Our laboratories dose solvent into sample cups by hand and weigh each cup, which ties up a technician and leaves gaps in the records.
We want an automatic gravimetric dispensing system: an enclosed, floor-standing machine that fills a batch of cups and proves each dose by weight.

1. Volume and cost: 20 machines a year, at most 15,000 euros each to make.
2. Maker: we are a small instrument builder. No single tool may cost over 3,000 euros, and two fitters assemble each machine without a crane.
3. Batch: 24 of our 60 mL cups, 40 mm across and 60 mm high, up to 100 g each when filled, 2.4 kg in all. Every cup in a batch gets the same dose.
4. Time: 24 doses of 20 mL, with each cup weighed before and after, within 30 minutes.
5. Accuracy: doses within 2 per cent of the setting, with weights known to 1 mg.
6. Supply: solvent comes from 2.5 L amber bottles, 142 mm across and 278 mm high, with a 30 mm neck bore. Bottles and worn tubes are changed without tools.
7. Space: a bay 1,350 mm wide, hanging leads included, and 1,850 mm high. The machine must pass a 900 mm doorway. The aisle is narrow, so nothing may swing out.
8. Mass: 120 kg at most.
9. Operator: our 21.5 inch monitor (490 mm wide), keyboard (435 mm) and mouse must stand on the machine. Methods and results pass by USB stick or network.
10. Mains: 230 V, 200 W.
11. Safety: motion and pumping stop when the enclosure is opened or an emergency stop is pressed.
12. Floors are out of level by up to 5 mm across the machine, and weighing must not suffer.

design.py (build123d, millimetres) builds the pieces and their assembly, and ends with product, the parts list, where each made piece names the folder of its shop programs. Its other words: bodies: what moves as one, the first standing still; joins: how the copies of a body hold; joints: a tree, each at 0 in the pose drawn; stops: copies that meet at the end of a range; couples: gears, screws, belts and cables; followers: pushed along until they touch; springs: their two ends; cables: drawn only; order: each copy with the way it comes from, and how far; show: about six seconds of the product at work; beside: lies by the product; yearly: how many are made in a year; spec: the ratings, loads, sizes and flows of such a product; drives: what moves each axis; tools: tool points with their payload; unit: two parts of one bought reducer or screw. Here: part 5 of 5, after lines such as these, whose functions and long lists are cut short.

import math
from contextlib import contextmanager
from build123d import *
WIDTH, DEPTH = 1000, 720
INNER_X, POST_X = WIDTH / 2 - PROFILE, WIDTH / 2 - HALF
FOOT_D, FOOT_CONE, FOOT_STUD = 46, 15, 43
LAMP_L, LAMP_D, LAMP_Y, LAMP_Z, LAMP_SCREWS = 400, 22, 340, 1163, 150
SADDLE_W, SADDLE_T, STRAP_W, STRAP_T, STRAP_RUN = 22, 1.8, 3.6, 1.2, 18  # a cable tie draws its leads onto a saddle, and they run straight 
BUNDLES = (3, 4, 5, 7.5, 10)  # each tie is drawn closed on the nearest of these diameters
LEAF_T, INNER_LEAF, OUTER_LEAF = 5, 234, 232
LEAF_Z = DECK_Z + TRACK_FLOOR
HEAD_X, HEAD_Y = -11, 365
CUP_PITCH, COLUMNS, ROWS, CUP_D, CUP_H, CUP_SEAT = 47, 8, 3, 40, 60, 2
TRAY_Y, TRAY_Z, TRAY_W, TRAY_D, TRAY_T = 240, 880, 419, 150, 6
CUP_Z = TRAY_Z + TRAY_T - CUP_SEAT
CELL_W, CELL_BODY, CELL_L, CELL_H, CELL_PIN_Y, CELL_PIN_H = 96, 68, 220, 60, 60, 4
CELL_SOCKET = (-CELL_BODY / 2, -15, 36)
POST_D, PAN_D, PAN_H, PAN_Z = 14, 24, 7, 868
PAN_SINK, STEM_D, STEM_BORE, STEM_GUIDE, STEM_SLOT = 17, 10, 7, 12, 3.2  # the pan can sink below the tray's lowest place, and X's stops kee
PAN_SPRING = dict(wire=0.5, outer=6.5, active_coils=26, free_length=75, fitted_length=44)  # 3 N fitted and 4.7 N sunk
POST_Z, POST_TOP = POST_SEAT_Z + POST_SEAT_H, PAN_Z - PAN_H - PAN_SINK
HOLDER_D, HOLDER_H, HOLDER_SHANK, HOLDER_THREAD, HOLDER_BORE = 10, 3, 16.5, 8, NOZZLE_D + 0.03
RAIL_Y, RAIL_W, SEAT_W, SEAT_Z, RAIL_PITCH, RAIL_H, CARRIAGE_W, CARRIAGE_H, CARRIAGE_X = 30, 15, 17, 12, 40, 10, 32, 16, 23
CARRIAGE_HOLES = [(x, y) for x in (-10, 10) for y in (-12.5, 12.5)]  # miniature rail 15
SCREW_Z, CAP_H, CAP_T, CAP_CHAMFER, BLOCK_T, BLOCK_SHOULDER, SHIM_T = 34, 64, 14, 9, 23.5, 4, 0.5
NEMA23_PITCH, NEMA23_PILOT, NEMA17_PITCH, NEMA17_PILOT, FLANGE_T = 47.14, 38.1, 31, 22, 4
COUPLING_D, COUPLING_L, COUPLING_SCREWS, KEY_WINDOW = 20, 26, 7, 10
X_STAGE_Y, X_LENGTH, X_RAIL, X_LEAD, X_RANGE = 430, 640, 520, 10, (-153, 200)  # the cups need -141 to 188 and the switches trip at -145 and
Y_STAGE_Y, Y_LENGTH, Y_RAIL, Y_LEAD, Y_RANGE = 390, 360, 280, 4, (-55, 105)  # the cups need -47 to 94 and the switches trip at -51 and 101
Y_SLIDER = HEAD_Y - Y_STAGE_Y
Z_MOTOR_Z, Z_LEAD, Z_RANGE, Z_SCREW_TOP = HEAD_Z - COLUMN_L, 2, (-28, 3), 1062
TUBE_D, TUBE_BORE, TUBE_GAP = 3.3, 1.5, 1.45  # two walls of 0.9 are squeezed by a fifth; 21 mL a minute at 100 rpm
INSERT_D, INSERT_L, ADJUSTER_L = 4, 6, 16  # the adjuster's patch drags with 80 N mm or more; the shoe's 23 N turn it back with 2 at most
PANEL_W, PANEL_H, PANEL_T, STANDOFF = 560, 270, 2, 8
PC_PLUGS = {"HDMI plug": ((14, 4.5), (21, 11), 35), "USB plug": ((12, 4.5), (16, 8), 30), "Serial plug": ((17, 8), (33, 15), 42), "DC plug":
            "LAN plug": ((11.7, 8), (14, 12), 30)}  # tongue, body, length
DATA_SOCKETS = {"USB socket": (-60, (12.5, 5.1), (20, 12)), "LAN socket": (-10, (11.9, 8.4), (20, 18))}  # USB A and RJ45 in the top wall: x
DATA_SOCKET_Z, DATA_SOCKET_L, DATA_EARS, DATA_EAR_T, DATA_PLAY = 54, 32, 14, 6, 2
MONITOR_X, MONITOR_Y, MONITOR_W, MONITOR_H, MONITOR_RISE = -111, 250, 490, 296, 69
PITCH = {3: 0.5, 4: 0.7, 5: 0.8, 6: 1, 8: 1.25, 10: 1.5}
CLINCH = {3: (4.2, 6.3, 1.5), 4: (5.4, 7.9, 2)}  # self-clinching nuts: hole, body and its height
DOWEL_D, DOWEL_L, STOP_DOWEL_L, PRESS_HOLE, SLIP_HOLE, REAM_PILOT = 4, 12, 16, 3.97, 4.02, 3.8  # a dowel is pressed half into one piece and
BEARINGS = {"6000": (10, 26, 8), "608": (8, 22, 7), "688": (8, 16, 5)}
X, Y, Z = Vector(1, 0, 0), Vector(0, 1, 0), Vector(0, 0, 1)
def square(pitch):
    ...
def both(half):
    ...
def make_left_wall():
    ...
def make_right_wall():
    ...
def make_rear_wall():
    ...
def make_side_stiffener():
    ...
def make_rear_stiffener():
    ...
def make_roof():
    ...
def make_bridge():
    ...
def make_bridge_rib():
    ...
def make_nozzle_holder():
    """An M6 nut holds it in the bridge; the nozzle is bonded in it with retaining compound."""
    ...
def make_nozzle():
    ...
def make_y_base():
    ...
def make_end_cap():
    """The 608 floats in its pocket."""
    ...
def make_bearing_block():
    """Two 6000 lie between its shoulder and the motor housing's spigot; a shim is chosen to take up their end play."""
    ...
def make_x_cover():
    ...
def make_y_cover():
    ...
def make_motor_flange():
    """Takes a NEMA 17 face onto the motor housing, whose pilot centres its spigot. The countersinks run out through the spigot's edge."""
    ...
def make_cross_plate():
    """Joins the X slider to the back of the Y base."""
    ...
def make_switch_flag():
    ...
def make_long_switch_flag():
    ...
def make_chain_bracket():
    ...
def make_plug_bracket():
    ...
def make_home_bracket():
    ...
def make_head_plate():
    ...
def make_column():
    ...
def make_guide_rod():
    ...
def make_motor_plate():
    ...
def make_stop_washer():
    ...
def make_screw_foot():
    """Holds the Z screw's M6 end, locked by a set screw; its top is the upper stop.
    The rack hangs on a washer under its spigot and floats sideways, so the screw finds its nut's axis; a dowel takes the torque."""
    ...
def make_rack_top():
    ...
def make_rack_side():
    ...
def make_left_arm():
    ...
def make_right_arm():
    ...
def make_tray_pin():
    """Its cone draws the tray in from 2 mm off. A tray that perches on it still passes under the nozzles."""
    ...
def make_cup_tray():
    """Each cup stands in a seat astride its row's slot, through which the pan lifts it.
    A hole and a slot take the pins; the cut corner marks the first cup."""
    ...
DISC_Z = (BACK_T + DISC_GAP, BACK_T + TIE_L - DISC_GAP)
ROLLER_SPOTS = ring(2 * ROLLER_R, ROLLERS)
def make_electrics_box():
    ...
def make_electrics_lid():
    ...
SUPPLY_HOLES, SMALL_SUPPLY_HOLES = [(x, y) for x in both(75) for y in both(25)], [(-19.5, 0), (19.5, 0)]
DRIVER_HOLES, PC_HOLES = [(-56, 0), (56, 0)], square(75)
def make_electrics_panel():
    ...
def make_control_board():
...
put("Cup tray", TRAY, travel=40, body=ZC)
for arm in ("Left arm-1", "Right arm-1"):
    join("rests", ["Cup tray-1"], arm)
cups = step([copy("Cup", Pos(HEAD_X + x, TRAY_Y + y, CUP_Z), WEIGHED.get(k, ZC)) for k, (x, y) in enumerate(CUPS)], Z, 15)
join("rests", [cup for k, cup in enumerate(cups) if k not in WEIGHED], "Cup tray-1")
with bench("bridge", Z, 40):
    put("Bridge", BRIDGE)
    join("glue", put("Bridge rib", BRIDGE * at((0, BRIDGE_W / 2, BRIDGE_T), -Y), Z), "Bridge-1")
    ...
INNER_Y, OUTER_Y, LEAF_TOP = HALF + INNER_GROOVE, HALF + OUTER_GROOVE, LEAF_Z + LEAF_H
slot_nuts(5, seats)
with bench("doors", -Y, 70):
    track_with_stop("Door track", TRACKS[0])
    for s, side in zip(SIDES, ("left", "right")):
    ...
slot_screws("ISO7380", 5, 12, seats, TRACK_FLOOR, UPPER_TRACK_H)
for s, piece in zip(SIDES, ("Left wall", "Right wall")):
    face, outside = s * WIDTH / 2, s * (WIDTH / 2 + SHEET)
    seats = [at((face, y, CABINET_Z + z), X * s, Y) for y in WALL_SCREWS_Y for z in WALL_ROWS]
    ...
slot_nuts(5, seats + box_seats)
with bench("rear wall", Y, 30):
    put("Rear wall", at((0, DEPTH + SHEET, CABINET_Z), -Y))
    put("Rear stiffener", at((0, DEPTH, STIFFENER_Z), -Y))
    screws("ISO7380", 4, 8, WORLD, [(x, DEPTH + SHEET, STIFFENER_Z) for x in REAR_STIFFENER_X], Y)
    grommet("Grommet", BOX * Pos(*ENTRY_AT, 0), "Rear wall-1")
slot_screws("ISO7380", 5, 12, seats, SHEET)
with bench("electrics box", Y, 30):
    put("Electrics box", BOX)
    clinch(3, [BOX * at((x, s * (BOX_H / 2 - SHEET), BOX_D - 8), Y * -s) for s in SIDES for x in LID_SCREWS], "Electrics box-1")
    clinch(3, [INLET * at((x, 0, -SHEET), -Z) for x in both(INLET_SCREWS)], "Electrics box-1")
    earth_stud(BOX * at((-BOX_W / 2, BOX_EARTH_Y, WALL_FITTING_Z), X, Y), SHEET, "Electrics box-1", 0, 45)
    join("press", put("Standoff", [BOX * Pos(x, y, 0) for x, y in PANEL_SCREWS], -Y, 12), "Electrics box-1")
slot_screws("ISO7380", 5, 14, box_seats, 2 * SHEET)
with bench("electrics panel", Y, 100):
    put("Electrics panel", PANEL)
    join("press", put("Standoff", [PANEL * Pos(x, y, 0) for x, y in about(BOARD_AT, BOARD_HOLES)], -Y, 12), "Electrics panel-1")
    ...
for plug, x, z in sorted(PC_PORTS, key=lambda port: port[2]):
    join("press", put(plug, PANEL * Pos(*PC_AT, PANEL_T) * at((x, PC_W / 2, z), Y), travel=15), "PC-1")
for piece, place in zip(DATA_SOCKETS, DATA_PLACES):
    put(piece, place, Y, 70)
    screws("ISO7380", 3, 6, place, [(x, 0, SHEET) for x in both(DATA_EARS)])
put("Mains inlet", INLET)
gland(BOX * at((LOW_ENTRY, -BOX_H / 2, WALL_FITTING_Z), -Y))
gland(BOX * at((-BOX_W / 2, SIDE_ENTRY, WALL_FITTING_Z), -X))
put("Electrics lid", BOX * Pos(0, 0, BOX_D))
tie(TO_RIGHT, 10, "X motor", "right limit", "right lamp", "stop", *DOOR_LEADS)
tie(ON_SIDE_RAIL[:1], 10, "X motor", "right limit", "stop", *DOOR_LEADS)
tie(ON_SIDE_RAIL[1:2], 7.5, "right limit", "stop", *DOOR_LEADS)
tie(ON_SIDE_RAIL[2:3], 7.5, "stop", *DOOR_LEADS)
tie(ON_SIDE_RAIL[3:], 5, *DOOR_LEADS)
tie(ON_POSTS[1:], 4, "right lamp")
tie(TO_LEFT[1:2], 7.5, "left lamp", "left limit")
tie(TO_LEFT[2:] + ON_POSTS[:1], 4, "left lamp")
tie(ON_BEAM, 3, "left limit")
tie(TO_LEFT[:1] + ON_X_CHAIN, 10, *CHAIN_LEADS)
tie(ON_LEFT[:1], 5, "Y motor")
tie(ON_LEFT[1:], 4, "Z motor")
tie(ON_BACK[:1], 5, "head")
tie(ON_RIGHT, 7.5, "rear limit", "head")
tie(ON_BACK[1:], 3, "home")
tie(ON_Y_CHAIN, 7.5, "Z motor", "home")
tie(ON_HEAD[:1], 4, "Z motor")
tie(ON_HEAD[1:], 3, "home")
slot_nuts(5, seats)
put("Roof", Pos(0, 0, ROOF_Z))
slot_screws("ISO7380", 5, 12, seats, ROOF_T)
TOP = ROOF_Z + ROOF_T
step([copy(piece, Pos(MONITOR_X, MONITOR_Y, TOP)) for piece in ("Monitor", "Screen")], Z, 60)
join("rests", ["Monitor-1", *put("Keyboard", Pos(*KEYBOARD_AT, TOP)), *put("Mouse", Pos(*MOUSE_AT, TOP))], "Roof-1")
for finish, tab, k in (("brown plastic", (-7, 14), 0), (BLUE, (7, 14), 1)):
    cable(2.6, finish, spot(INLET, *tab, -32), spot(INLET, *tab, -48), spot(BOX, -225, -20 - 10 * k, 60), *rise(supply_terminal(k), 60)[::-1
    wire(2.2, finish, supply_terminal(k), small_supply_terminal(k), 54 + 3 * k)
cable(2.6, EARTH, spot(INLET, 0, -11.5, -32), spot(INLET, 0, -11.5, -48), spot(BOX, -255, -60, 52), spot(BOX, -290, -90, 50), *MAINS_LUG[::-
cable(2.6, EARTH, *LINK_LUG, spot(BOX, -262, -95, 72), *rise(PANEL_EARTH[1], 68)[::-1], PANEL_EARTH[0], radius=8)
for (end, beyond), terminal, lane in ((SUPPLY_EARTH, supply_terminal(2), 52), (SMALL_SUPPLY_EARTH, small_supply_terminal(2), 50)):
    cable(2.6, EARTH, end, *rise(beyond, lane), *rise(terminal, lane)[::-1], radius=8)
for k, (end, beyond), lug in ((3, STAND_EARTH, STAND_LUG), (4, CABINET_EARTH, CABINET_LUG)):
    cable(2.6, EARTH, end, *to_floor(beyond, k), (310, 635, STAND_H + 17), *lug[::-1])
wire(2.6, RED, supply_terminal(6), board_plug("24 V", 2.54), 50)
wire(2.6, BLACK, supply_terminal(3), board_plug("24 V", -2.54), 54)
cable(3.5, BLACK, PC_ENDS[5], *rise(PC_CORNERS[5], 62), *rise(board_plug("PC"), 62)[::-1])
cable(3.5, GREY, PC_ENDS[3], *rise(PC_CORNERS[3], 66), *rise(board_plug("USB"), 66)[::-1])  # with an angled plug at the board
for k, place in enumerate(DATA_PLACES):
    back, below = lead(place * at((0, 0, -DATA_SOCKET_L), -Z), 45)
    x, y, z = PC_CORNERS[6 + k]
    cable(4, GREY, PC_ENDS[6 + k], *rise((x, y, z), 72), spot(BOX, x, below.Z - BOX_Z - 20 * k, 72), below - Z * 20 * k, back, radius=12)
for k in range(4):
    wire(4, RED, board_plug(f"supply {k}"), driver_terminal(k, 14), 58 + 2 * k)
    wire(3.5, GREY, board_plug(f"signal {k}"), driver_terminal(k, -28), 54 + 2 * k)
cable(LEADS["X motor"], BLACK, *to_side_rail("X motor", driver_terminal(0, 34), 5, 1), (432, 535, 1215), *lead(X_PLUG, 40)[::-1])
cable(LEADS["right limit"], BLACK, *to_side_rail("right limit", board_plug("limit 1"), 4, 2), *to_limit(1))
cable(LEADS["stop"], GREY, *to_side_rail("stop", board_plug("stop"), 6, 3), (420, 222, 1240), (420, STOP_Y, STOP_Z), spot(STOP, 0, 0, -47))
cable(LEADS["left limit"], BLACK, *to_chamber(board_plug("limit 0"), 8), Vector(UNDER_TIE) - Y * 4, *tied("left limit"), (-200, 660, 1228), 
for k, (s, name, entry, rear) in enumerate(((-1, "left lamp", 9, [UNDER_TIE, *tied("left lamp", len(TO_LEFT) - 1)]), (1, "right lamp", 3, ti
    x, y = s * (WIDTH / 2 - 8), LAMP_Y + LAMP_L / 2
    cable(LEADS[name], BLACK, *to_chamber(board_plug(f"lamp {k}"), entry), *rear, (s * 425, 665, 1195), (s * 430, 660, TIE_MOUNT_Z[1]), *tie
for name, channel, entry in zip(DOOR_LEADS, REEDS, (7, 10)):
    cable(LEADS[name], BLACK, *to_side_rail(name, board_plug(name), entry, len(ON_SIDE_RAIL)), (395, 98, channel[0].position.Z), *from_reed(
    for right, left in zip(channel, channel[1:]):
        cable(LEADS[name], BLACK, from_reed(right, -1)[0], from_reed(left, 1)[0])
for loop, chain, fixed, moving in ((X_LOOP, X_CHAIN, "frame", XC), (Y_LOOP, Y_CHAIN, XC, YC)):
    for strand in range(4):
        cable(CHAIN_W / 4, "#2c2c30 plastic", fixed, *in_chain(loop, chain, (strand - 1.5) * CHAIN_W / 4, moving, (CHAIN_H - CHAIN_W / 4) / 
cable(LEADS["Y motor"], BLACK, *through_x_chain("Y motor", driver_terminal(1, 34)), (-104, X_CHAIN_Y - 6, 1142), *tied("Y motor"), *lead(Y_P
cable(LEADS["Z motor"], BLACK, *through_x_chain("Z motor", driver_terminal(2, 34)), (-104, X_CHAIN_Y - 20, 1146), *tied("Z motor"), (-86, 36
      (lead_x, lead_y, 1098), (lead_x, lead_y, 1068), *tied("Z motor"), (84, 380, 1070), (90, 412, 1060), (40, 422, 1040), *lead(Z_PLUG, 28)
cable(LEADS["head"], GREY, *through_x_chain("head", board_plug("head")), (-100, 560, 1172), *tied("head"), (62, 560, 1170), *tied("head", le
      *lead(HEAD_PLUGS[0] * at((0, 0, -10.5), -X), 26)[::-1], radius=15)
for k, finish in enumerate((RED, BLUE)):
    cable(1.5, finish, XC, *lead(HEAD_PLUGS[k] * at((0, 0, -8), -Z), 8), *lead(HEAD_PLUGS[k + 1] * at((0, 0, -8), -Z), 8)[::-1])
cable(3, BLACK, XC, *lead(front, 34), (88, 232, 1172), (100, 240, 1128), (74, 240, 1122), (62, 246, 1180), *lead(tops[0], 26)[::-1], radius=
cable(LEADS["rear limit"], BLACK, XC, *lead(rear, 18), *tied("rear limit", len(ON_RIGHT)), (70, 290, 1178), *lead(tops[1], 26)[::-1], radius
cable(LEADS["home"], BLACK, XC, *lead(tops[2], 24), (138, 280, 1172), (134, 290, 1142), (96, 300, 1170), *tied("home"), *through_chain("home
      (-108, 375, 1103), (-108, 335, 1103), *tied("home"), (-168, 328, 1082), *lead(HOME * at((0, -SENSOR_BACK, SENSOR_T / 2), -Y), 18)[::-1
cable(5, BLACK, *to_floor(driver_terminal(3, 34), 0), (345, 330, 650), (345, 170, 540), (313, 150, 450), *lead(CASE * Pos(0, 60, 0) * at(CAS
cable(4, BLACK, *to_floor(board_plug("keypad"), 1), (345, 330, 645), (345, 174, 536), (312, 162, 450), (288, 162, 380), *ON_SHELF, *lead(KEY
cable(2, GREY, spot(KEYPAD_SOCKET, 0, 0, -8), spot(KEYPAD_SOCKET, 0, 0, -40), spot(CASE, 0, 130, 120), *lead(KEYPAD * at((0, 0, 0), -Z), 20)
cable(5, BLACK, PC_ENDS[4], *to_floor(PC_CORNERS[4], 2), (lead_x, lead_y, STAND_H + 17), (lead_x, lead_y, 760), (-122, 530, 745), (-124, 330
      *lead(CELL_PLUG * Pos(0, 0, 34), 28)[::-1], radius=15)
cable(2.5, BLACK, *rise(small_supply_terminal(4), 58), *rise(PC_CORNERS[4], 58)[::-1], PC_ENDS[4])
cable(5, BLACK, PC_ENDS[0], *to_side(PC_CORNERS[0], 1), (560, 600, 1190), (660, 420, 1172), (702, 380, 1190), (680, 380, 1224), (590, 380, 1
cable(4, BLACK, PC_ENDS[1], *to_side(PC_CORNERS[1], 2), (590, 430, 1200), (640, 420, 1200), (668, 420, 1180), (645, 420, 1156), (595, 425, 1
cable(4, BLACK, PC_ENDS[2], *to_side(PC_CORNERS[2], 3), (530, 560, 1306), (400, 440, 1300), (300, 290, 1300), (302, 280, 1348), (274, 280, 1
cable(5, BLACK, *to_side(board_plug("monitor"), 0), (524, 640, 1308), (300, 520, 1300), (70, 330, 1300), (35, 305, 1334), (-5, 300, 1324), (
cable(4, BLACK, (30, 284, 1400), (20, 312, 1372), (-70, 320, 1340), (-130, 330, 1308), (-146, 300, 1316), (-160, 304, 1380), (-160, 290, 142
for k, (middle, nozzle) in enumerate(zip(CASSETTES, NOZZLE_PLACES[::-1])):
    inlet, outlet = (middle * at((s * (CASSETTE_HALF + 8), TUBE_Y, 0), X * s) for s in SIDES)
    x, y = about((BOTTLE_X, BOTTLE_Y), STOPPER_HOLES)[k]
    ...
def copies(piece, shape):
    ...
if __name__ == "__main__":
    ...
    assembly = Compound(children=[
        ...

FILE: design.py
        *copies("X ball screw", make_ball_screw(X_LENGTH + BLOCK_SHOULDER)),  # X ball screw
        *copies("X ball nut", make_ball_nut()),  # X ball nut
        *copies("Bearing block", make_bearing_block()),  # Bearing block
        *copies("Lock nut M10x1", make_nut(10, 16, 5)),  # Lock nut M10x1
        *copies("Shim", make_sleeve(19, 25.9, SHIM_T)),  # Shim
        *copies("Bearing 608 outer ring", make_bearing_ring("608", inner=False)),  # Bearing 608 outer ring
        *copies("Bearing 608 inner ring", make_bearing_ring("608", inner=True)),  # Bearing 608 inner ring
        *copies("End cap", make_end_cap()),  # End cap
        *copies("Limit switch", make_limit_switch()),  # Limit switch
        *copies("X cover", make_x_cover()),  # X cover
        *copies("Cross plate", make_cross_plate()),  # Cross plate
        *copies("Switch flag", make_switch_flag()),  # Switch flag

        *copies("Long switch flag", make_long_switch_flag()),  # Long switch flag
        *copies("Y base", make_y_base()),  # Y base
        *copies("Y rail", make_rail(Y_RAIL)),  # Y rail
        *copies("Y carriage", make_carriage()),  # Y carriage
        *copies("Y ball screw", make_ball_screw(Y_LENGTH + BLOCK_SHOULDER)),  # Y ball screw
        *copies("Y ball nut", make_ball_nut()),  # Y ball nut
        *copies("Coupling 8 to 5", make_coupling(5)),  # Coupling 8 to 5
        *copies("Stepper 17 caps", make_motor_caps(17)),  # Stepper 17 caps
        *copies("Stepper 17 stator", make_motor_stator(17)),  # Stepper 17 stator
        *copies("Stepper 17 shaft", make_motor_shaft(17)),  # Stepper 17 shaft
        *copies("Motor flange", make_motor_flange()),  # Motor flange
        *copies("Y cover", make_y_cover()),  # Y cover
        *copies("Plug bracket", make_plug_bracket()),  # Plug bracket
        *copies("Chain bracket", make_chain_bracket()),  # Chain bracket
        *copies("Chain end", make_chain_end()),  # Chain end
        *copies("Head plate", make_head_plate()),  # Head plate
        *copies("Column", make_column()),  # Column
        *copies("Ball bush", make_ball_bush()),  # Ball bush
        *copies("Home bracket", make_home_bracket()),  # Home bracket
        *copies("Motor plate", make_motor_plate()),  # Motor plate
        *copies("Z motor caps", make_motor_caps(17, 12)),  # Z motor caps
        *copies("Z motor stator", make_motor_stator(17, 22)),  # Z motor stator
        *copies("Z motor rotor", make_z_rotor()),  # Z motor rotor
        *copies("Z screw", make_z_screw()),  # Z screw
        *copies("Screw foot", make_screw_foot()),  # Screw foot
        *copies("Rack top", make_rack_top()),  # Rack top
        *copies("Guide rod", make_guide_rod()),  # Guide rod
        *copies("Rack side", make_rack_side()),  # Rack side
        *copies("Left arm", make_left_arm()),  # Left arm
        *copies("Dowel", make_dowel(DOWEL_L)),  # Dowel
        *copies("Stop dowel", make_dowel(STOP_DOWEL_L)),  # Stop dowel
        *copies("Tray pin", make_tray_pin()),  # Tray pin
        *copies("Right arm", make_right_arm()),  # Right arm
        *copies("Stop washer", make_stop_washer()),  # Stop washer
        *copies("Cup tray", make_cup_tray()),  # Cup tray
        *copies("Cup", make_cup()),  # Cup
        *copies("Bridge", make_bridge()),  # Bridge
        *copies("Bridge rib", make_bridge_rib()),  # Bridge rib
        *copies("Nozzle holder", make_nozzle_holder()),  # Nozzle holder
        *copies("Nut M6", make_nut(6, 10, 5.2)),  # Nut M6
        *copies("Nozzle", make_nozzle()),  # Nozzle
        *copies("Left wall", make_left_wall()),  # Left wall
        *copies("Side stiffener", make_side_stiffener()),  # Side stiffener
        *copies("Lamp base", make_lamp_base()),  # Lamp base
        *copies("Lamp diffuser", make_lamp_diffuser()),  # Lamp diffuser
        *copies("Right wall", make_right_wall()),  # Right wall
        *copies("Stop button body", make_stop_body()),  # Stop button body
        *copies("Stop button head", make_stop_head()),  # Stop button head
        *copies("Stop button nut", make_sleeve(22, 29, 6)),  # Stop button nut
        *copies("Stop button contacts", make_stop_contacts()),  # Stop button contacts
        *copies("Rear wall", make_rear_wall()),  # Rear wall
        *copies("Rear stiffener", make_rear_stiffener()),  # Rear stiffener
        *copies("Electrics box", make_electrics_box()),  # Electrics box
        *copies("Earth stud", make_earth_stud()),  # Earth stud
        *copies("Nut M5", make_nut(5, 8, 4.7)),  # Nut M5
        *copies("Standoff", make_sleeve(3, 4.2, STANDOFF)),  # Standoff
        *copies("Electrics panel", make_electrics_panel()),  # Electrics panel
        *copies("Clinch nut M4", make_clinch_nut(4)),  # Clinch nut M4
        *copies("Power supply", make_supply(215, 115, 30, 9, SUPPLY_HOLES, 4)),  # Power supply
        *copies("Balance supply", make_supply(62.5, 51, 28, 5, SMALL_SUPPLY_HOLES, 3)),  # Balance supply
        *copies("PC", make_pc()),  # PC
        *copies("HDMI plug", make_pc_plug("HDMI plug")),  # HDMI plug
        *copies("USB plug", make_pc_plug("USB plug")),  # USB plug
        *copies("Serial plug", make_pc_plug("Serial plug")),  # Serial plug
        *copies("DC plug", make_pc_plug("DC plug")),  # DC plug
        *copies("LAN plug", make_pc_plug("LAN plug")),  # LAN plug
        *copies("USB socket", make_data_socket("USB socket")),  # USB socket
        *copies("LAN socket", make_data_socket("LAN socket")),  # LAN socket
        *copies("Stepper driver", make_stepper_driver()),  # Stepper driver
        *copies("Control board", make_control_board()),  # Control board
        *copies("Mains inlet", make_mains_inlet()),  # Mains inlet
        *copies("Cable gland", make_cable_gland()),  # Cable gland
        *copies("Gland nut", make_nut(32, 41, 7)),  # Gland nut
        *copies("Electrics lid", make_electrics_lid()),  # Electrics lid
        *copies("Roof", make_roof()),  # Roof
        *copies("Monitor", make_monitor()),  # Monitor
        *copies("Screen", make_screen()),  # Screen
        *copies("Keyboard", make_keyboard()),  # Keyboard
        *copies("Mouse", make_mouse()),  # Mouse
        *copies("Countersunk screw M3x8", make_screw("ISO10642", 3, 8)),  # Countersunk screw M3x8
        *copies("Countersunk screw M4x16", make_screw("ISO10642", 4, 16)),  # Countersunk screw M4x16
        *copies("Countersunk screw M5x20", make_screw("ISO10642", 5, 20)),  # Countersunk screw M5x20
        *copies("Countersunk screw M6x16", make_screw("ISO10642", 6, 16)),  # Countersunk screw M6x16
        *copies("Set screw M3x3", make_screw("ISO4026", 3, 3)),  # Set screw M3x3
        *copies("Set screw M3x16", make_screw("ISO4026", 3, ADJUSTER_L)),  # Set screw M3x16
        *copies("Set screw M4x5", make_screw("ISO4026", 4, 5)),  # Set screw M4x5
        *copies("Set screw M4x6", make_screw("ISO4026", 4, 6)),  # Set screw M4x6
        *copies("Set screw M4x8", make_screw("ISO4026", 4, 8)),  # Set screw M4x8
        *copies("Cap screw M3x8", make_screw("ISO4762", 3, 8)),  # Cap screw M3x8
        *copies("Cap screw M3x12", make_screw("ISO4762", 3, 12)),  # Cap screw M3x12
        *copies("Cap screw M3x18", make_screw("ISO4762", 3, 18)),  # Cap screw M3x18
        *copies("Cap screw M4x10", make_screw("ISO4762", 4, 10)),  # Cap screw M4x10
        *copies("Cap screw M4x12", make_screw("ISO4762", 4, 12)),  # Cap screw M4x12
        *copies("Cap screw M4x16", make_screw("ISO4762", 4, 16)),  # Cap screw M4x16
        *copies("Cap screw M4x18", make_screw("ISO4762", 4, 18)),  # Cap screw M4x18
        *copies("Cap screw M4x20", make_screw("ISO4762", 4, 20)),  # Cap screw M4x20
        *copies("Cap screw M4x25", make_screw("ISO4762", 4, 25)),  # Cap screw M4x25
        *copies("Cap screw M4x35", make_screw("ISO4762", 4, 35)),  # Cap screw M4x35
        *copies("Cap screw M4x40", make_screw("ISO4762", 4, 40)),  # Cap screw M4x40
        *copies("Cap screw M5x10", make_screw("ISO4762", 5, 10)),  # Cap screw M5x10
        *copies("Cap screw M5x12", make_screw("ISO4762", 5, 12)),  # Cap screw M5x12
        *copies("Cap screw M5x16", make_screw("ISO4762", 5, 16)),  # Cap screw M5x16
        *copies("Cap screw M5x20", make_screw("ISO4762", 5, 20)),  # Cap screw M5x20
        *copies("Cap screw M5x25", make_screw("ISO4762", 5, 25)),  # Cap screw M5x25
        *copies("Cap screw M5x70", make_screw("ISO4762", 5, 70)),  # Cap screw M5x70
        *copies("Cap screw M6x16", make_screw("ISO4762", 6, 16)),  # Cap screw M6x16
        *copies("Cap screw M6x20", make_screw("ISO4762", 6, 20)),  # Cap screw M6x20
        *copies("Cap screw M8x16", make_screw("ISO4762", 8, 16)),  # Cap screw M8x16
        *copies("Cap screw M8x25", make_screw("ISO4762", 8, 25)),  # Cap screw M8x25
        *copies("Button screw M3x5", make_screw("ISO7380", 3, 5)),  # Button screw M3x5
        *copies("Button screw M3x6", make_screw("ISO7380", 3, 6)),  # Button screw M3x6
        *copies("Button screw M3x8", make_screw("ISO7380", 3, 8)),  # Button screw M3x8
        *copies("Button screw M4x6", make_screw("ISO7380", 4, 6)),  # Button screw M4x6
        *copies("Button screw M4x8", make_screw("ISO7380", 4, 8)),  # Button screw M4x8
        *copies("Button screw M4x14", make_screw("ISO7380", 4, 14)),  # Button screw M4x14
        *copies("Button screw M5x8", make_screw("ISO7380", 5, 8)),  # Button screw M5x8
        *copies("Button screw M5x12", make_screw("ISO7380", 5, 12)),  # Button screw M5x12
        *copies("Button screw M5x14", make_screw("ISO7380", 5, 14)),  # Button screw M5x14
        *copies("Button screw M5x20", make_screw("ISO7380", 5, 20)),  # Button screw M5x20
    ])


def made(material, finish, folder=None, threads=(), **words):
    return {"material": material, "finish": finish, **({"folder": folder} if folder else {}), **({"threads": list(threads)} if threads else {}), **words}


def bought(name, material, finish, grams, threads=(), **words):
    return {"bought": name, "material": material, "finish": finish, "grams": grams, **({"threads": list(threads)} if threads else {}), **words}


def thread(d, start, end, male=False, pitch=None):
    return {"male": male, "d": d, "pitch": pitch or PITCH[d], "from": list(start), "to": list(end)}


def threads(d, spots, z0, z1):
    return [thread(d, (x, y, z0), (x, y, z1)) for x, y in spots]


PROFILE_AL, PLATE_AL, SHEET_AL, POM, STAINLESS = "aluminium 6063-T6", "aluminium 6061-T6", "aluminium 5052-H32", "acetal (POM)", "stainless steel 304"
IVORY, CASE_PAINT = "#f3dfc0 paint", "#d8d6c8 paint"
MADE = {
    **dict.fromkeys(["Long rail", "Side rail", "Stand post", "Cabinet post", "Door track", "Upper door track", "X base", "Y base"], made(PROFILE_AL, "aluminium")),
    **dict.fromkeys(["Foot plate", "Cabinet spacer", "Cabinet angle", "Shelf arm", "Base plate", "Cover cleat", "Draught ring", "Weighing post", "Weighing pan", "Bridge upright", "Slider", "Motor housing", "Motor flange", "Cross plate",
                     "Stop block", "Head plate", "Column", "Motor plate", "Stop washer", "Screw foot", "Rack top", "Rack side", "Left arm", "Right arm", "Pump front plate", "Pump back plate", "Tie rod"], made(PLATE_AL, "aluminium")),
    **dict.fromkeys(["End cap", "Bearing block"], made(PLATE_AL, "grey anodised aluminium")),
    **dict.fromkeys(["Side stiffener", "Rear stiffener"], made(PLATE_AL, IVORY)),
    **dict.fromkeys(["Left wall", "Right wall", "Rear wall", "Roof", "Left deck pan", "Right deck pan"], made(SHEET_AL, IVORY)),
    **dict.fromkeys(["Pump chassis", "Pump hood"], made(SHEET_AL, CASE_PAINT)),
    **dict.fromkeys(["Pump face", "Pump guard"], made(SHEET_AL, "#e4e3dc paint")),
    **dict.fromkeys(["X cover", "Y cover", "Electrics box", "Electrics lid", "Electrics panel"], made(SHEET_AL, "aluminium")),
    **dict.fromkeys(["Inner leaf", "Outer leaf", "Bridge", "Bridge rib"], made("acrylic", "clear")),
    **dict.fromkeys(["Switch flag", "Chain bracket", "Plug bracket", "Home bracket"], made("mild steel S235", "zinc steel")),
    **dict.fromkeys(["Header", "Shelf"], made(STAINLESS, "stainless steel")),
    **dict.fromkeys(["Pump shaft", "Roller", "Bearing spacer"], made("stainless steel 303", "stainless steel")),
    **dict.fromkeys(["Cassette", "Cassette spacer"], made(POM, "#e4e3dc plastic")),
    **dict.fromkeys(["Handle", "Stopper"], made(POM, "black plastic")),
    "Balance cover": made(SHEET_AL, "#e6e6e8 paint"),
    "Cup tray": made(PLATE_AL, "dark grey anodised aluminium"),
    "Nozzle holder": made("stainless steel 303", "stainless steel", threads=[thread(6, (0, 0, -HOLDER_SHANK), (0, 0, HOLDER_THREAD - HOLDER_SHANK), True)]),
    "Nozzle": made("stainless steel 316", "stainless steel"),
    "Guide rod": made("hardened shaft steel", "ground steel"),
    "Rotor disc": made("brass C360", "brass"),
    "Trim knob": made("brass C360", "brass"),
    "Control board": made("FR4", "green"),
    "Door stop": made("mild steel S235", "zinc steel"),
    "Tray pin": made("stainless steel 303", "stainless steel"),
    "Post seat": made("stainless steel 430", "stainless steel"),
    "Pan spring": made(STAINLESS, "stainless steel"),
    "Long switch flag": made("mild steel S235", "zinc steel"),
}


def stepper(size, name, grams):
    return {f"Stepper {size} caps": bought(name, "die-cast aluminium", "aluminium", grams[0], threads(3, square(NEMA17_PITCH), 0, -4.5) if size == 17 else ()),
            f"Stepper {size} stator": bought(name, "laminated steel", "black paint", grams[1]),
            f"Stepper {size} shaft": bought(name, "stainless steel 303", "ground steel", grams[2])}


def stage_units(name, length, rail, lead):
    guide, screw = f"profile rail and carriage miniature 15, standard, cut to {rail}", f"ball screw and nut 12 x {lead} with grease nipple, thread {length + BLOCK_SHOULDER} long"
    return {f"{name} rail": bought(guide, "bearing steel", "ground steel", round(1.06 * rail)),
            f"{name} carriage": bought(guide, "bearing steel", "ground steel", 59, threads(3, CARRIAGE_HOLES, CARRIAGE_H, CARRIAGE_H - 4)),
            f"{name} ball screw": bought(screw, "bearing steel", "bright steel", round(0.8 * length + 36), [thread(10, (0, 0, -36), (0, 0, -20), True, 1)]),
            f"{name} ball nut": bought(screw, "bearing steel", "grey steel", 137)}


Z_UNIT, STOP_UNIT = "non-captive lead screw stepper motor 17 x 40, Tr8 x 2, 1.7 A", "latching emergency stop button for a 22 mm hole, mushroom 40, 2 NC, 10 A"
GLAND_UNIT = "split cable gland M32 x 1.5 with nut, which grips up to six leads"
LAMP_UNIT, SOCKET_UNIT = "LED light bar 24 V 6 W, 400 long, warm white", "GX12 panel socket with nut, 4 pins"
BOUGHT = {
    **{piece: {"bought": f"{standard} M{m}x{length}"} for piece, (standard, m, length) in SCREWS.items()},
    **{f"Hammer nut M{m}": bought(f"hammer nut with spring for profile 45, slot 10, M{m}, steel", "mild steel", "zinc steel", grams, [thread(m, (0, 0, 2.5), (0, 0, -6))]) for m, grams in ((5, 8.6), (6, 8), (8, 6.6))},
    **{f"Bearing {number} {part} ring": {"bought": f"BEARING {number}"} for number in BEARINGS for part in ("inner", "outer")},
    "Adjuster insert": {"bought": f"INSERT M3x{INSERT_L}"},
    f"Set screw M3x{ADJUSTER_L}": bought(f"self-locking set screw M3 x {ADJUSTER_L}, flat point, with polyamide patch to DIN 267-28", STAINLESS, "stainless steel", 0.7, [thread(3, (0, 0, 0), (0, 0, -ADJUSTER_L), True)]),
    "Nut M4": {"bought": "ISO4032 M4"}, "Nut M5": {"bought": "ISO4032 M5"}, "Nut M6": {"bought": "ISO4032 M6"}, "Nut M8": {"bought": "ISO4032 M8"}, "Thin nut M10": {"bought": "ISO4035 M10"}, "Lock nut M10x1": {"bought": "ISO4035 M10x1"},
    **{f"Roller bearing {part} ring": bought("flanged stainless ball bearing MF84ZZ, 4 x 8 x 3, greased for life, 395 N", "stainless steel 420", "ground steel", grams) for part, grams in (("inner", 0.2), ("outer", 0.5))},
    "Dowel": {"bought": f"ISO2338 {DOWEL_D}x{DOWEL_L}"}, "Stop dowel": {"bought": f"ISO2338 {DOWEL_D}x{STOP_DOWEL_L}"}, "Standoff": {"bought": "STANDOFF M3x8"}, "Earth stud": {"bought": "STUD M5x20"},
    **{f"Clinch nut M{m}": {"bought": f"CLINCH M{m}"} for m in CLINCH},
    "Lock washer": bought("toothed lock washer M5, DIN 6798 A", "spring steel", "zinc steel", 0.25),
    "Contact washer": bought("serrated contact washer M5 x 16, NF E 25-511 L", "spring steel", "zinc steel", 1.7),
    "Earth lug": bought("crimp ring terminal M5, 1.5-2.5 mm2", "copper", "tin", 0.8),
    "Plate grommet": bought("slit rubber grommet, hole 20, bore 5.5, plate 6", "rubber EPDM", "black rubber", 3.8, flexible=True),
    "Cover grommet": bought("slit rubber grommet, hole 20, bore 5.5, sheet 1.5", "rubber EPDM", "black rubber", 2.3, flexible=True),
    "Tie mount": bought("cable tie mount 22 x 14 for an M5 screw", "PA6", "#e9e2d0 plastic", 1.8),
    **{f"Cable tie {bundle:g}": bought(f"nylon cable tie {STRAP_W} wide, 180 N, closed on a bundle of {bundle:g}", "PA66", "#e9e2d0 plastic", 0.5, flexible=True) for bundle in BUNDLES},
    "Corner bracket": bought("die-cast corner bracket 40 x 40 x 36 with pegs for slot 10", "aluminium A380", "aluminium", 43),
    "Levelling foot": bought("steel levelling foot M10, conical base 46 with non-slip pad", "mild steel", "chrome", 150, [thread(10, (0, 0, FOOT_CONE + 4), (0, 0, FOOT_STUD), True)]),
    "Grommet": bought("rubber grommet, hole 35, bore 28, sheet 1.5", "rubber EPDM", "black rubber", 5, flexible=True),
    "Strain relief": bought("strain relief bushing, hole 10 x 9, round cord 5", "PA6", "black plastic", 0.95),
    "Cable gland": bought(GLAND_UNIT, "PA6", "grey plastic", 32, [thread(32, (0, 0, 0), (0, 0, -10), True, 1.5)]),
    "Gland nut": bought(GLAND_UNIT, "PA6", "grey plastic", 5, [thread(32, (0, 0, 0), (0, 0, 7), pitch=1.5)]),
    "Shim": bought("shim ring 19 x 26 x 0.5, DIN 988", "spring steel", "bright steel", 1),
    "Deck shim": bought("slotted shim 20 x 40 x 1.5, for M5", STAINLESS, "stainless steel", 8.3),
    "Chain end": bought("end link of a drag chain 12 x 26, with strain relief tongue", "PA6", "#2c2c30 plastic", 9),
    "Header plug": bought("nylon snap-in hole plug for 30, head 36", "PA6", "#2a2a2c plastic", 3),
    **stepper(23, "hybrid stepper motor NEMA 23 with plug, 56 long, D shaft 8, 2.8 A, 1.2 N m", (106, 585, 9.4)),
    **stepper(17, "hybrid stepper motor NEMA 17 with plug, 40 long, D shaft 5, 1.7 A, 0.42 N m", (53, 223, 4.1)),
    **stage_units("X", X_LENGTH, X_RAIL, X_LEAD), **stage_units("Y", Y_LENGTH, Y_RAIL, Y_LEAD),
    **{f"Coupling 8 to {bore}": bought(f"beam coupling 20 x 26, bores 8 and {bore}, 2 N m", "aluminium", "aluminium", 18, [thread(4, (0, COUPLING_D / 2, z), (0, d / 2, z)) for z, d in zip(both(COUPLING_SCREWS), (8, bore))]) for bore in (5, 8)},
    "Buffer": bought("polyurethane stop buffer 12 x 8 on an M4 stud", "TPU", "black plastic", 2, [thread(4, (0, 0, 0), (0, 0, -6), True)]),
    "Z motor caps": bought(Z_UNIT, "die-cast aluminium", "black paint", 54, threads(3, square(NEMA17_PITCH), 0, -4.5)),
    "Z motor stator": bought(Z_UNIT, "laminated steel", "black paint", 165),
    "Z motor rotor": bought(Z_UNIT, "laminated steel", "grey steel", 60),
    "Z screw": bought(Z_UNIT, STAINLESS, "blackened steel", 25, [thread(6, (0, 0, 0), (0, 0, -14), True)]),
    "Ball bush": bought("linear ball bush 12 x 21 x 57, long, round flange, 657 N", "bearing steel", "ground steel", 126),
    "Limit switch": bought("inductive proximity switch 18 x 14 x 52, 24 V, NPN, normally closed, range 4", "PBT-GF30", "black plastic", 30),
    "Door switch": bought("reed switch, cased, 28 x 8 x 6, 24 V 0.5 A, closes at 4.5 mT", "ABS", "white plastic", 3),
    "Door magnet": bought("block magnet 15 x 5 x 4, N42, magnetised along its length", "neodymium", "nickel", 2.3),
    "Large door magnet": bought("block magnet 20 x 5 x 8, N42, magnetised along its length", "neodymium", "nickel", 6),
    "Post magnet": bought("pot magnet 8 x 4.5, 13 N", "neodymium", "nickel", 1.7),
    "Panel socket": bought(SOCKET_UNIT, "brass", "brass", 7, [thread(12, (0, 0, 0), (0, 0, 10), True, 1)]),
    "Socket nut": bought(SOCKET_UNIT, "brass", "brass", 1, [thread(12, (0, 0, 0), (0, 0, 2), pitch=1)]),
    "Cable plug": bought("GX12 cable plug, 4 contacts, 5 A", "zinc", "black plastic", 12, [thread(12, (0, 0, 5.5), (0, 0, 10), pitch=1)]),
    "Stop button body": bought(STOP_UNIT, "PA6", "black plastic", 14, [thread(22, (0, 0, -13), (0, 0, -0.5), True, 1.5)]),
    "Stop button head": bought(STOP_UNIT, "PA6", "red plastic", 14),
    "Stop button nut": bought(STOP_UNIT, "PA6", "grey plastic", 4, [thread(22, (0, 0, 0), (0, 0, 6), pitch=1.5)]),
    "Stop button contacts": bought(STOP_UNIT, "PA6", "grey plastic", 28),
    "Lamp base": bought(LAMP_UNIT, "aluminium", "white paint", 110, threads(4, [(x, 0) for x in both(LAMP_SCREWS)], 0, 8)),
    "Lamp diffuser": bought(LAMP_UNIT, "PC", "#fff3d0 plastic", 25),
    "Power supply": bought("enclosed power supply 24 V 200 W, 8.8 A, 215 x 115 x 30", "aluminium", "aluminium", 660, threads(4, SUPPLY_HOLES, 0, 4.5)),
    "Balance supply": bought("enclosed power supply 12 V 15 W, 1.3 A, 62.5 x 51 x 28", "aluminium", "aluminium", 130, threads(3, SMALL_SUPPLY_HOLES, 0, 4.5)),
    "Stepper driver": bought("stepper driver 20 to 50 V, 4.2 A, step and direction, half current at rest, 118 x 75 x 34", "aluminium", "black paint", 230),
    "PC": bought("fanless box PC 24 V 25 W, four USB, LAN, RS-232 and HDMI, VESA 75", "aluminium", "dark grey paint", 480, threads(4, PC_HOLES, 0, 6)),
    **{plug: bought(f"moulded {plug} of a lead", "PVC", "black plastic", grams) for plug, grams in zip(PC_PLUGS, (11, 6, 28, 4, 6))},
    **{piece: bought(f"moulded panel {piece} of an extension lead, two M3 at 28", "PVC", "black plastic", grams, threads(3, [(x, 0) for x in both(DATA_EARS)], 0, -DATA_EAR_T)) for piece, grams in zip(DATA_SOCKETS, (11, 16))},
    "Mains inlet": bought("IEC appliance inlet with switch and fuse, C14, 10 A, screwed, fuse T4 A", "PA6 V0", "black plastic", 29),
    "Pump keypad": bought("self-adhesive keypad with display, 5 V, I2C", "PET", "#4b5670 plastic", 15),
    "Weigh module": bought("force-compensation weigh module 220 g x 0.1 mg, 12 V, RS-232", STAINLESS, "stainless steel", 2100,
                           [thread(4, (0, 0, CELL_H + CELL_PIN_H), (0, 0, CELL_H + CELL_PIN_H + 8), True), thread(12, CELL_SOCKET, tuple(Vector(CELL_SOCKET) - X * 10), True, 1)]),
    "Level case": bought("self-adhesive bull's-eye level 50 x 12", "ABS", "black plastic", 12),
    "Level vial": bought("self-adhesive bull's-eye level 50 x 12", "acrylic", "#a9bd4a plastic", 11),
    "Cup": bought("wide-neck sample cup 60 mL, 40 x 60", "PP", "#efe3cc plastic", 8),
    "Pump tube": bought("silicone pump tube 1.5 x 0.9", "silicone", "#dcdcd4 plastic", 0.7, tube=TUBE_D),
    "Tube connector": bought("barbed tube connector with collar, bore 1.5 to 2", "PP", "#b9b43a plastic", 0.3),
    "Bottle": bought("amber glass solvent bottle 2.5 L, neck 38", "glass", "#120a06 plastic", 1150),
    "Pouring ring": bought("amber glass solvent bottle 2.5 L, neck 38", "PP", "#7a1418 plastic", 2),
    "Monitor": bought("LCD monitor 21.5 inch on its stand, 24 V 20 W", "ABS", "black plastic", 2300),
    "Screen": bought("LCD monitor 21.5 inch on its stand, 24 V 20 W", "glass", "#474a5c plastic", 500),
    "Keyboard": bought("USB keyboard", "ABS", "black plastic", 420),
    "Mouse": bought("USB mouse", "ABS", "black plastic", 85),
}


def slide(name, on, moves, point, axis, travel, **words):
    return {"name": name, "type": "slide", "on": on, "moves": moves, "at": numbers(point), "axis": numbers(axis), "range": list(travel), **words}


def hinge(name, on, point, axis):
    return {"name": name, "type": "hinge", "on": on, "moves": name.replace("pump", "rotor"), "at": numbers(point), "axis": numbers(axis)}


def stops(joint, travel, low, high):
    return [{"joint": joint, "at": end, "between": pair} for end, pair in zip(travel, (low, high))]


DOOR_RANGE, OUTER_RANGE, CUP_RANGE = (0, INNER_X - INNER_LEAF), (0, 2 * (INNER_X - OUTER_LEAF)), (0, PAN_Z - CUP_Z - Z_RANGE[0])
PAN_RANGE = (-PAN_SINK, 0)

# Supply: 230 V by the fused, switched C14 inlet. Earth goes to the box's stud, on to the bare panel, and from its studs to both supplies and both frames, each wire of 1.5 mm2 in a lug of its own.
#   24 V 8.8 A, power supply: all by the board. PC 1 A and monitor 0.8 A have a 2 A fuse each; the rest has one of 7.5 A; lamps 0.5 A by a transistor.
#   24 V to the drivers, 4.4 A: two force-guided relays in series, then a transistor that ramps the voltage up, so that no contact closes on the drivers' capacitors.
#     Each coil has a channel of its own: a lead, four door switches and a contact of the stop button. One channel switches plus and the other minus,
#     so a short between them trips the guard's 0.05 A fuse, and a resistor keeps it under the switches' 0.5 A. The controller reads both, and gives no start
#     if they disagree. Once the relays have dropped, only a new start pulls them in again, and only if neither has welded.
#   5 V 0.5 A, the board's converter: controller, drivers' inputs, pump keypad.
#   12 V 1.3 A, balance supply: weigh module, in one lead with its RS-232 line to the PC.
# Data: results and methods pass by a USB and a LAN socket in the top of the box. The PC starts when the mains is switched on, so the lid stays shut in use.
# Motors: X 2.8 A, driver 1, direct. Y 1.7 A, driver 2, by the X chain. Z 1.7 A, driver 3, by both chains. Pump 2.8 A, driver 4, under the deck.
# Switches: the two of X go direct to the board; the two of Y and Z's home go by the head plugs and one lead in the X chain. A broken lead reads as tripped. No axis has a brake or an encoder.
product = {
    "name": "Automatic gravimetric dispensing system",
    "yearly": 20,
    "pieces": {**{piece: {"folder": piece.lower().replace(" ", "_"), **entry} for piece, entry in MADE.items()}, **BOUGHT},
    "bodies": BODIES,
    "joins": JOINS,

    "joints": [
        slide("x", "frame", XC, spot(X_STAGE, 0, 0, SEAT_Z), X, X_RANGE),
        slide("y", XC, YC, spot(Y_STAGE, Y_SLIDER, 0, SEAT_Z), Y, Y_RANGE),
        slide("z", YC, ZC, HEAD.position, Z, Z_RANGE),
        hinge("x screw", "frame", spot(X_STAGE, X_LENGTH / 2, 0, SCREW_Z), X),
        hinge("y screw", XC, spot(Y_STAGE, Y_LENGTH / 2, 0, SCREW_Z), Y),
        hinge("z rotor", YC, Z_MOTOR.position, Z),
        hinge("pump", "frame", PUMP.position, Y),
        *[hinge(f"roller {k + 1}", "rotor", spot(PUMP, x, y, sum(DISC_Z) / 2), Y) for k, (x, y) in enumerate(ROLLER_SPOTS)],
        *[slide(f"{side} door", "frame", f"{side} door", (s * INNER_LEAF / 2, INNER_Y, LEAF_Z), X * s, DOOR_RANGE, lifts_off=True) for s, side in zip(SIDES, ("left", "right"))],
        *[slide(f"{side} outer door", "frame", f"{side} outer door", (s * (INNER_X - OUTER_LEAF / 2), OUTER_Y, LEAF_Z), X * -s, OUTER_RANGE, lifts_off=True) for s, side in zip(SIDES, ("left", "right"))],
        *[slide(body, ZC, body, PLACES["Cup"][k].position, Z, CUP_RANGE, lifts_off=True, comes_out=True) for k, body in WEIGHED.items()],
        slide("pan", "frame", "pan", spot(WEIGH, 0, 0, POST_TOP), Z, PAN_RANGE),
    ],
    "stops": [
        *stops("x", X_RANGE, ["Slider-1", "Buffer-1"], ["X ball nut-1", "Buffer-2"]),
        *stops("y", Y_RANGE, ["Slider-2", "Buffer-3"], ["Y ball nut-1", "Buffer-4"]),
        *stops("z", Z_RANGE, ["Stop washer-2", "Ball bush-1"], ["Screw foot-1", "Motor plate-1"]),
        *[stop for k, side in enumerate(("left", "right")) for leaf, joint, travel, middle in (("Inner leaf", "door", DOOR_RANGE, "Door stop-1"), ("Outer leaf", "outer door", OUTER_RANGE[::-1], f"Outer leaf-{2 - k}"))
          for stop in stops(f"{side} {joint}", travel, [f"{leaf}-{k + 1}", middle], [f"{leaf}-{k + 1}", f"Cabinet post-{2 * k + 1}"])],
        *stops("pan", PAN_RANGE, ["Weighing pan-1", "Weighing post-1"], ["Weighing pan-1", "Set screw M3x3-1"]),
    ],
    "couples": [
        {"follows": "x screw", "drive": "x", "ratio": -360 / X_LEAD, "between": ["X ball screw-1", "X ball nut-1"], "unit": True},
        {"follows": "y screw", "drive": "y", "ratio": -360 / Y_LEAD, "between": ["Y ball screw-1", "Y ball nut-1"], "unit": True},
        {"follows": "z rotor", "drive": "z", "ratio": -360 / Z_LEAD, "between": ["Z motor rotor-1", "Z screw-1"], "unit": True},
    ],
    "followers": [{"joint": body, "between": [f"Cup-{k + 1}", "Weighing pan-1"], "toward": -1} for k, body in WEIGHED.items()],
    "springs": [{"copy": "Pan spring-1", "from": ["frame", numbers(spot(WEIGH, 0, 0, PAN_SPRING_Z))], "to": ["pan", numbers(spot(WEIGH, 0, 0, PAN_SPRING_Z + PAN_SPRING["fitted_length"]))]}],
    "drives": [
        {"joint": "x", "by": ["Stepper 23 stator-2", "Stepper 23 shaft-2"], "rated": 300, "peak": 600, "speed": 100},
        {"joint": "y", "by": ["Stepper 17 stator-1", "Stepper 17 shaft-1"], "rated": 190, "peak": 500, "speed": 50},
        {"joint": "z", "by": ["Z motor stator-1", "Z motor rotor-1"], "rated": 150, "peak": 200, "speed": 15},
        {"joint": "pump", "by": ["Stepper 23 stator-1", "Stepper 23 shaft-1"], "rated": 0.8, "peak": 1.2, "speed": 600},
    ],
    "tools": [{"on": "Cup tray-1", "at": [HEAD_X, TRAY_Y, CUP_Z], "payload_kg": 2.4}],
    "cables": CABLES,
    "order": STEPS[0],
    "beside": ["Bottle-1"],
    "show": [
        {"light": True, "seconds": 0.3},
        {"move": {"z": -24}, "seconds": 0.6}, {"move": {"z": 0}, "seconds": 0.5},
        {"move": {"y": -CUP_PITCH}, "seconds": 0.6}, {"move": {"pump": 720}, "seconds": 1.2, "steady": True},
        {"move": {"y": 0}, "seconds": 0.5}, {"move": {"z": -24}, "seconds": 0.6}, {"move": {"z": 0}, "seconds": 0.5},
        {"move": {"x": 4 * CUP_PITCH}, "seconds": 1.2}, {"move": {"z": -24}, "seconds": 0.6}, {"move": {"z": 0}, "seconds": 0.5},
        {"move": {"x": -3 * CUP_PITCH, "y": 2 * CUP_PITCH}, "seconds": 1.5}, {"move": {"x": 0, "y": 0}, "seconds": 1},
        {"move": {"left door": 200, "right door": 200}, "seconds": 0.8},
    ],
    "spec": {"grams": 90000, "size": [WIDTH, None, TOP + MONITOR_RISE + MONITOR_H], "volts": 230, "watts": 200},
}
